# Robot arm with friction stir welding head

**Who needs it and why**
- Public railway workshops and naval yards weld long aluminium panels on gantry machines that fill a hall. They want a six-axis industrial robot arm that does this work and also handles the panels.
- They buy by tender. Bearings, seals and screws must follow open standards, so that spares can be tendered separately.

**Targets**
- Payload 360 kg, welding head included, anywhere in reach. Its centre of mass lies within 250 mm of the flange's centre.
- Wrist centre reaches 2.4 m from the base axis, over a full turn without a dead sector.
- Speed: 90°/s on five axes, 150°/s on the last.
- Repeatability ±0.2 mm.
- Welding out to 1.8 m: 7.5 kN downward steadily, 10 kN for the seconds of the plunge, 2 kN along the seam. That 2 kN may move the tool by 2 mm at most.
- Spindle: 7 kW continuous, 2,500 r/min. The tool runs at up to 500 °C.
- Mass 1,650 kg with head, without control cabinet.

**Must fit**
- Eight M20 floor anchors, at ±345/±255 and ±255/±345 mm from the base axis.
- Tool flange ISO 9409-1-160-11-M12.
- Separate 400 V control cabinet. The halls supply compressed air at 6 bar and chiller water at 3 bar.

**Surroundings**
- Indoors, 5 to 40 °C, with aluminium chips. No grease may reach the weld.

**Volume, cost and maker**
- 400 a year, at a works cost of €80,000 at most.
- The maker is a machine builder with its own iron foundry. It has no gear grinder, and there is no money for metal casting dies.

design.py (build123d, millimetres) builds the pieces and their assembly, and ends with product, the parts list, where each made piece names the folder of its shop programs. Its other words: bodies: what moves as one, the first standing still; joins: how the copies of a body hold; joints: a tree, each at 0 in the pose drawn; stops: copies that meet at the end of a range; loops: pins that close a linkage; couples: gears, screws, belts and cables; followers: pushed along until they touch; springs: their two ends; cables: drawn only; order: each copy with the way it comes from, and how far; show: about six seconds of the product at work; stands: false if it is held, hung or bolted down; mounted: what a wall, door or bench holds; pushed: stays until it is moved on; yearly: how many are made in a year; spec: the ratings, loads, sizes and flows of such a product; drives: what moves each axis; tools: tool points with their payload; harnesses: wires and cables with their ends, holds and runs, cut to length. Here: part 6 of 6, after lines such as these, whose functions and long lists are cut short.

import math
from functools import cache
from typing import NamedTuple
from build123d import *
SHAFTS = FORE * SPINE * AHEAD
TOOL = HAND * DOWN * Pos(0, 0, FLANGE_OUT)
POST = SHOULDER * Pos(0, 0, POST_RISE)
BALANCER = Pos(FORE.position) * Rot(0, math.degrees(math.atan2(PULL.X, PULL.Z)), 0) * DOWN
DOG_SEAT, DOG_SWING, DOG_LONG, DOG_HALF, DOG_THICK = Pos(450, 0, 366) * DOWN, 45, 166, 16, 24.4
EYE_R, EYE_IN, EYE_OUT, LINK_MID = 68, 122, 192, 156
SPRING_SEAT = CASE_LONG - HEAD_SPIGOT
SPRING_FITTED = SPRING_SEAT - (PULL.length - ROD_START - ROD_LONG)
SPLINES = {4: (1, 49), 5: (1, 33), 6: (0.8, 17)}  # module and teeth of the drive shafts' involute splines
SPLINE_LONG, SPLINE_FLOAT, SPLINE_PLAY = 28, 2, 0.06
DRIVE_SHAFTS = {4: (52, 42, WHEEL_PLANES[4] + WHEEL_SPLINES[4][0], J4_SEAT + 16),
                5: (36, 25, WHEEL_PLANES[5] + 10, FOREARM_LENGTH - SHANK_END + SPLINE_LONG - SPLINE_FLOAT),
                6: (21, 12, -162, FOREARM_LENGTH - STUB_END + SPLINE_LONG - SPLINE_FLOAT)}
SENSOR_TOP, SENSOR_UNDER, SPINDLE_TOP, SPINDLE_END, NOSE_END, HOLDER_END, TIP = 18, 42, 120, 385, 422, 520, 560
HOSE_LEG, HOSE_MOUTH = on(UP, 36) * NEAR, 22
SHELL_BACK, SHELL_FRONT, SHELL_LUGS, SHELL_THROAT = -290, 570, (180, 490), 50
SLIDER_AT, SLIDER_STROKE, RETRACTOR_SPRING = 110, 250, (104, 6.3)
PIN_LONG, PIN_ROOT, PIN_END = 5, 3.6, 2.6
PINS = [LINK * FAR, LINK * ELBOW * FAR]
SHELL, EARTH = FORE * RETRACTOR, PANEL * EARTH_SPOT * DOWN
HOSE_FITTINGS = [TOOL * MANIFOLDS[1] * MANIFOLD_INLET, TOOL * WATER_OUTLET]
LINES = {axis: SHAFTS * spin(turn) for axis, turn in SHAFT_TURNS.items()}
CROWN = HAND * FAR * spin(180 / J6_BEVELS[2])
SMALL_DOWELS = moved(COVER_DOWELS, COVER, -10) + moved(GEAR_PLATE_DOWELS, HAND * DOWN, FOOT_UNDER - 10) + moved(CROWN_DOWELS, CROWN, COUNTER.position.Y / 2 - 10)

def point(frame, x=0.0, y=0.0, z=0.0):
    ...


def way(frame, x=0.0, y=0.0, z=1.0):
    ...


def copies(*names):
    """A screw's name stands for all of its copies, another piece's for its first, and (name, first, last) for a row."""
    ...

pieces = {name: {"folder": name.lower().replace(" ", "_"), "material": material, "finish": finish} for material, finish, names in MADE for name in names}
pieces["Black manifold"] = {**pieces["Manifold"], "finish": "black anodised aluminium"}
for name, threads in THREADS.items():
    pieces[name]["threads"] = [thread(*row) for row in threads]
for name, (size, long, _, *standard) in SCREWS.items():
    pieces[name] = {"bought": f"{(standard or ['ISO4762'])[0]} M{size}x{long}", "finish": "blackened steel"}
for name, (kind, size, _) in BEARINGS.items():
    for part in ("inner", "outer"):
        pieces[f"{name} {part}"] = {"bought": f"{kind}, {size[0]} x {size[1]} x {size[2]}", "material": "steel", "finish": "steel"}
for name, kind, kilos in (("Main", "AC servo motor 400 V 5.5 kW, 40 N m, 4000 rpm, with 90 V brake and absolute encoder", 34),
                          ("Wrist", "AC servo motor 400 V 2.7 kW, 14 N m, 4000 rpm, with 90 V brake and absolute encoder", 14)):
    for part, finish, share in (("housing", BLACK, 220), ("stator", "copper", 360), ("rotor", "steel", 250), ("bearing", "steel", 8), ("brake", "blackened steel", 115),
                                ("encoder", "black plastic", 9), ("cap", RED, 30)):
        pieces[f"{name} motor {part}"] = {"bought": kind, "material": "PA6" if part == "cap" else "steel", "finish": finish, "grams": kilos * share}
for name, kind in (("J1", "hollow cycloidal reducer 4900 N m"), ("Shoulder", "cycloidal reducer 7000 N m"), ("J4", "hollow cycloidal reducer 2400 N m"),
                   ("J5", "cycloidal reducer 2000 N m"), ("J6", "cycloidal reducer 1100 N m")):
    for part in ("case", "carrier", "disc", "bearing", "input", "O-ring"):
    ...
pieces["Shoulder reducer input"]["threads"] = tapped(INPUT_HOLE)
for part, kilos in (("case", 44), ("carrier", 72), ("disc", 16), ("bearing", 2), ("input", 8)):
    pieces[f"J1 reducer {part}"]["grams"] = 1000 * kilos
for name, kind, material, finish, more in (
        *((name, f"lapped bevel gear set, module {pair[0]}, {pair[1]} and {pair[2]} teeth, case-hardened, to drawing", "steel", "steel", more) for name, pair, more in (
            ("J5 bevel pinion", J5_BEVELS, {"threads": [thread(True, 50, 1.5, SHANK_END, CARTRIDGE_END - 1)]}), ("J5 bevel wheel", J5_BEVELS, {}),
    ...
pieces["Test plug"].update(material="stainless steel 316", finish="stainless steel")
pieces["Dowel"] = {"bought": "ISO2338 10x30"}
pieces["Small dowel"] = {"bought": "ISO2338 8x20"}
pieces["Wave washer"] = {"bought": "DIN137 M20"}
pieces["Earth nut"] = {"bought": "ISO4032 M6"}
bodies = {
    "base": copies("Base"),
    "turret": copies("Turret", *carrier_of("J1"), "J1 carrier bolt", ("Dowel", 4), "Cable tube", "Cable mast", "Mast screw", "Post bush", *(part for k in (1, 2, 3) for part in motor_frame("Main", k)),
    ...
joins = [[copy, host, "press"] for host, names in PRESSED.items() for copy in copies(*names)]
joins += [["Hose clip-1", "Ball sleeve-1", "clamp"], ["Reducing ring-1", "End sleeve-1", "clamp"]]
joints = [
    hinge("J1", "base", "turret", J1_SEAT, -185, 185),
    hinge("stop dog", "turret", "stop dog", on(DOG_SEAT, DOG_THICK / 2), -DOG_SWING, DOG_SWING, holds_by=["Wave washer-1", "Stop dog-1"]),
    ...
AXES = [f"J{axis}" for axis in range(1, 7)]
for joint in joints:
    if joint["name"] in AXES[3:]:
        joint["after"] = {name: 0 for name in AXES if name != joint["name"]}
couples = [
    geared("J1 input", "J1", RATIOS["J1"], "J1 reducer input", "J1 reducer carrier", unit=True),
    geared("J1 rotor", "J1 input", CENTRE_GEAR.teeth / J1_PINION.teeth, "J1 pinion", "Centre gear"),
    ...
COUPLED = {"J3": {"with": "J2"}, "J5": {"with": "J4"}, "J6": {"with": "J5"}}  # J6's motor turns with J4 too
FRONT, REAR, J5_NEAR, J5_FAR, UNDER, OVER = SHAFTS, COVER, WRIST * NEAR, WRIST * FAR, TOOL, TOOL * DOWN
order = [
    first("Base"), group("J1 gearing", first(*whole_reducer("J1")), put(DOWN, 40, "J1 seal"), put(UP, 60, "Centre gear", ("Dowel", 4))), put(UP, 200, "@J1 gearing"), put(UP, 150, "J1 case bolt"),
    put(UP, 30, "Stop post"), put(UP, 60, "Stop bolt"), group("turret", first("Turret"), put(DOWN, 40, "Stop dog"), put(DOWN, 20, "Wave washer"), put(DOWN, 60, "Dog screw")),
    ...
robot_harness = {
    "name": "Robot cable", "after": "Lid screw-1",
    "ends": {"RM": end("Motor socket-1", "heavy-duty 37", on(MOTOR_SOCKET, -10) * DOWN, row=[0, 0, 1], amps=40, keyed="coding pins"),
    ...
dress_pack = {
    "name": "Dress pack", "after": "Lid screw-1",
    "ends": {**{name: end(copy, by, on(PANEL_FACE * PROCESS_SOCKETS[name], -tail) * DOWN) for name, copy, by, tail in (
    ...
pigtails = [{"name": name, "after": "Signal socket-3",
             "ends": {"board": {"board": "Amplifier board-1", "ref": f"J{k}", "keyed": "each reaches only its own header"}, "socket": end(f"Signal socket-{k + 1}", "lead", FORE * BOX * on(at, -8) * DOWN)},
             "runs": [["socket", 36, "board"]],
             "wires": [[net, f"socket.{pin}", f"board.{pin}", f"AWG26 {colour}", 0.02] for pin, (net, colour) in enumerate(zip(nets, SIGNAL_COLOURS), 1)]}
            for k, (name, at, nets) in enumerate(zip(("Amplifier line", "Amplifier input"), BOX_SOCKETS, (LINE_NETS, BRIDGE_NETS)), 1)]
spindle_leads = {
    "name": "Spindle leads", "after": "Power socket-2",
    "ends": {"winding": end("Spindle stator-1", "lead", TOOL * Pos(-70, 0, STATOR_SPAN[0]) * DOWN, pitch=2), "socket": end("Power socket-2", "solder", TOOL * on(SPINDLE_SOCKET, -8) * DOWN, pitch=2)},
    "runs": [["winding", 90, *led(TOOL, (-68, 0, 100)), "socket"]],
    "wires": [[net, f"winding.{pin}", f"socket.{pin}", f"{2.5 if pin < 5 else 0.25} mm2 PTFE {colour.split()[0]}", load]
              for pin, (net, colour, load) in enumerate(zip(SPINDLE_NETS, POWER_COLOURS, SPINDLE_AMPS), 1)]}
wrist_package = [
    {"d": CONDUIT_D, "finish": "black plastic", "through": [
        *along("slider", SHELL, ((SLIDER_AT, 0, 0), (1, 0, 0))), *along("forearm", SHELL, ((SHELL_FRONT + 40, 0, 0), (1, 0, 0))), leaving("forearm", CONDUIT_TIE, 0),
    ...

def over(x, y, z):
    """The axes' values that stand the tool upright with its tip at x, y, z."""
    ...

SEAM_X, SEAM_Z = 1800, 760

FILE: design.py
show = [{"move": {"J1": 25, "J2": -55, "J3": 25, "J4": 40, "J5": -18, "J6": 45, "retraction": 150}, "seconds": 1.1},
        {"move": {**over(SEAM_X, -400, SEAM_Z + 120), "retraction": 0}, "seconds": 1.4},
        {"move": {**over(SEAM_X, -400, SEAM_Z), "spindle": 720}, "seconds": 0.5},
        *({"move": {**over(SEAM_X, 200 * k - 400, SEAM_Z), "spindle": 720 * (k + 1)}, "seconds": 0.45, "steady": True} for k in (1, 2, 3, 4)),
        {"move": {**over(SEAM_X, 400, SEAM_Z + 120), "spindle": 4320}, "seconds": 0.4},
        {"move": dict.fromkeys(AXES, 0), "seconds": 0.9}]

product = {
    "name": "Six-axis parallel-link robot, 360 kg, with friction stir welding head",
    "yearly": 400,
    "pieces": pieces,

    "bodies": bodies,
    "joins": joins,
    "joints": joints,
    "couples": couples,
    "loops": [{"between": ["link", "forearm"], "at": point(PINS[1], z=LINK_MID), "axis": [0, 1, 0]}, {"between": ["balancer rod", "turret"], "at": point(POST), "axis": [0, 1, 0]},
              # The wrist is a differential: J4 also turns the motors of J5 and J6, and J5 that of J6. A couple has only one driver,
              # so the two input pinions and the first crown stand as bodies of their own, with their splines and dowels as loops
              {"between": ["J6 far crown", "J6 crown"], "at": point(SMALL_DOWELS[-1], z=10), "axis": way(CROWN)},
              *({"between": [f"J{axis} bevel", f"J{axis} line"], "at": point(LINES[axis], math.prod(SPLINES[axis]) / 2, 0, DRIVE_SHAFTS[axis][-1] - SPLINE_LONG / 2), "axis": way(SHAFTS)}
                for axis in (5, 6))],
    "followers": [{"joint": "stop dog", "between": ["Stop dog-1", "Stop post-1"], "pushed": True}],
    "stops": [*({"joint": "retraction", "at": at, "between": ["Slider-1", "Lower shell-1"]} for at in (0, SLIDER_STROKE)),
              *({"joint": "stop dog", "at": at, "between": ["Stop dog-1", "Turret-1"]} for at in (-DOG_SWING, DOG_SWING))],
    "springs": [*({"copy": copy, "from": ["balancer", point(BALANCER, z=SPRING_SEAT)], "to": ["balancer rod", point(BALANCER, z=SPRING_SEAT - SPRING_FITTED)]} for copy in copies("Outer spring", "Inner spring")),
                {"copy": "Retractor spring-1", "from": ["forearm", point(SHELL, SHELL_FRONT - 18)], "to": ["slider", point(SHELL, SLIDER_AT + 40)]}],
    "drives": [*({"joint": joint, "by": copies((f"{size} motor stator", k), (f"{size} motor rotor", k)), "rated": rated, "peak": peak, "speed": speed, "brake": True, **COUPLED.get(joint, {})}
                 for joint, size, k, rated, peak, speed in (("J1", "Main", 1, 4900, 12250, 110), ("J2", "Main", 2, 7000, 17500, 105), ("J3", "Main", 3, 7000, 17500, 100),
                                                            ("J4", "Wrist", 1, 1960, 4000, 110), ("J5", "Wrist", 2, 1960, 4000, 110), ("J6", "Wrist", 3, 1050, 2500, 180))),
               {"joint": "spindle", "by": ["Spindle stator-1", "Spindle rotor-1"], "rated": 55, "peak": 110, "speed": 18000}],
    "tools": [{"on": "Tool flange-1", "at": point(TOOL), "payload_kg": 360}],
    "harnesses": [robot_harness, dress_pack, *pigtails, spindle_leads],
    "cables": wrist_package,
    "order": order,
    "show": show,
    "stands": False,
    "mounted": ["Base-1"],
    "spec": {"grams": 1540000 + 110000,
             "loads": [{"on": "Stirring tool-1", "newtons": 10000, "way": way(OVER), "at": point(TOOL, z=TIP - PIN_LONG)}],
             "flows": [{"of": "water", "bar": 3, **{mouth: point(at * HOSE_LEG, z=HOSE_MOUTH - 4) for mouth, at in zip(("in", "out"), HOSE_FITTINGS)}, "bore": 4}]}}
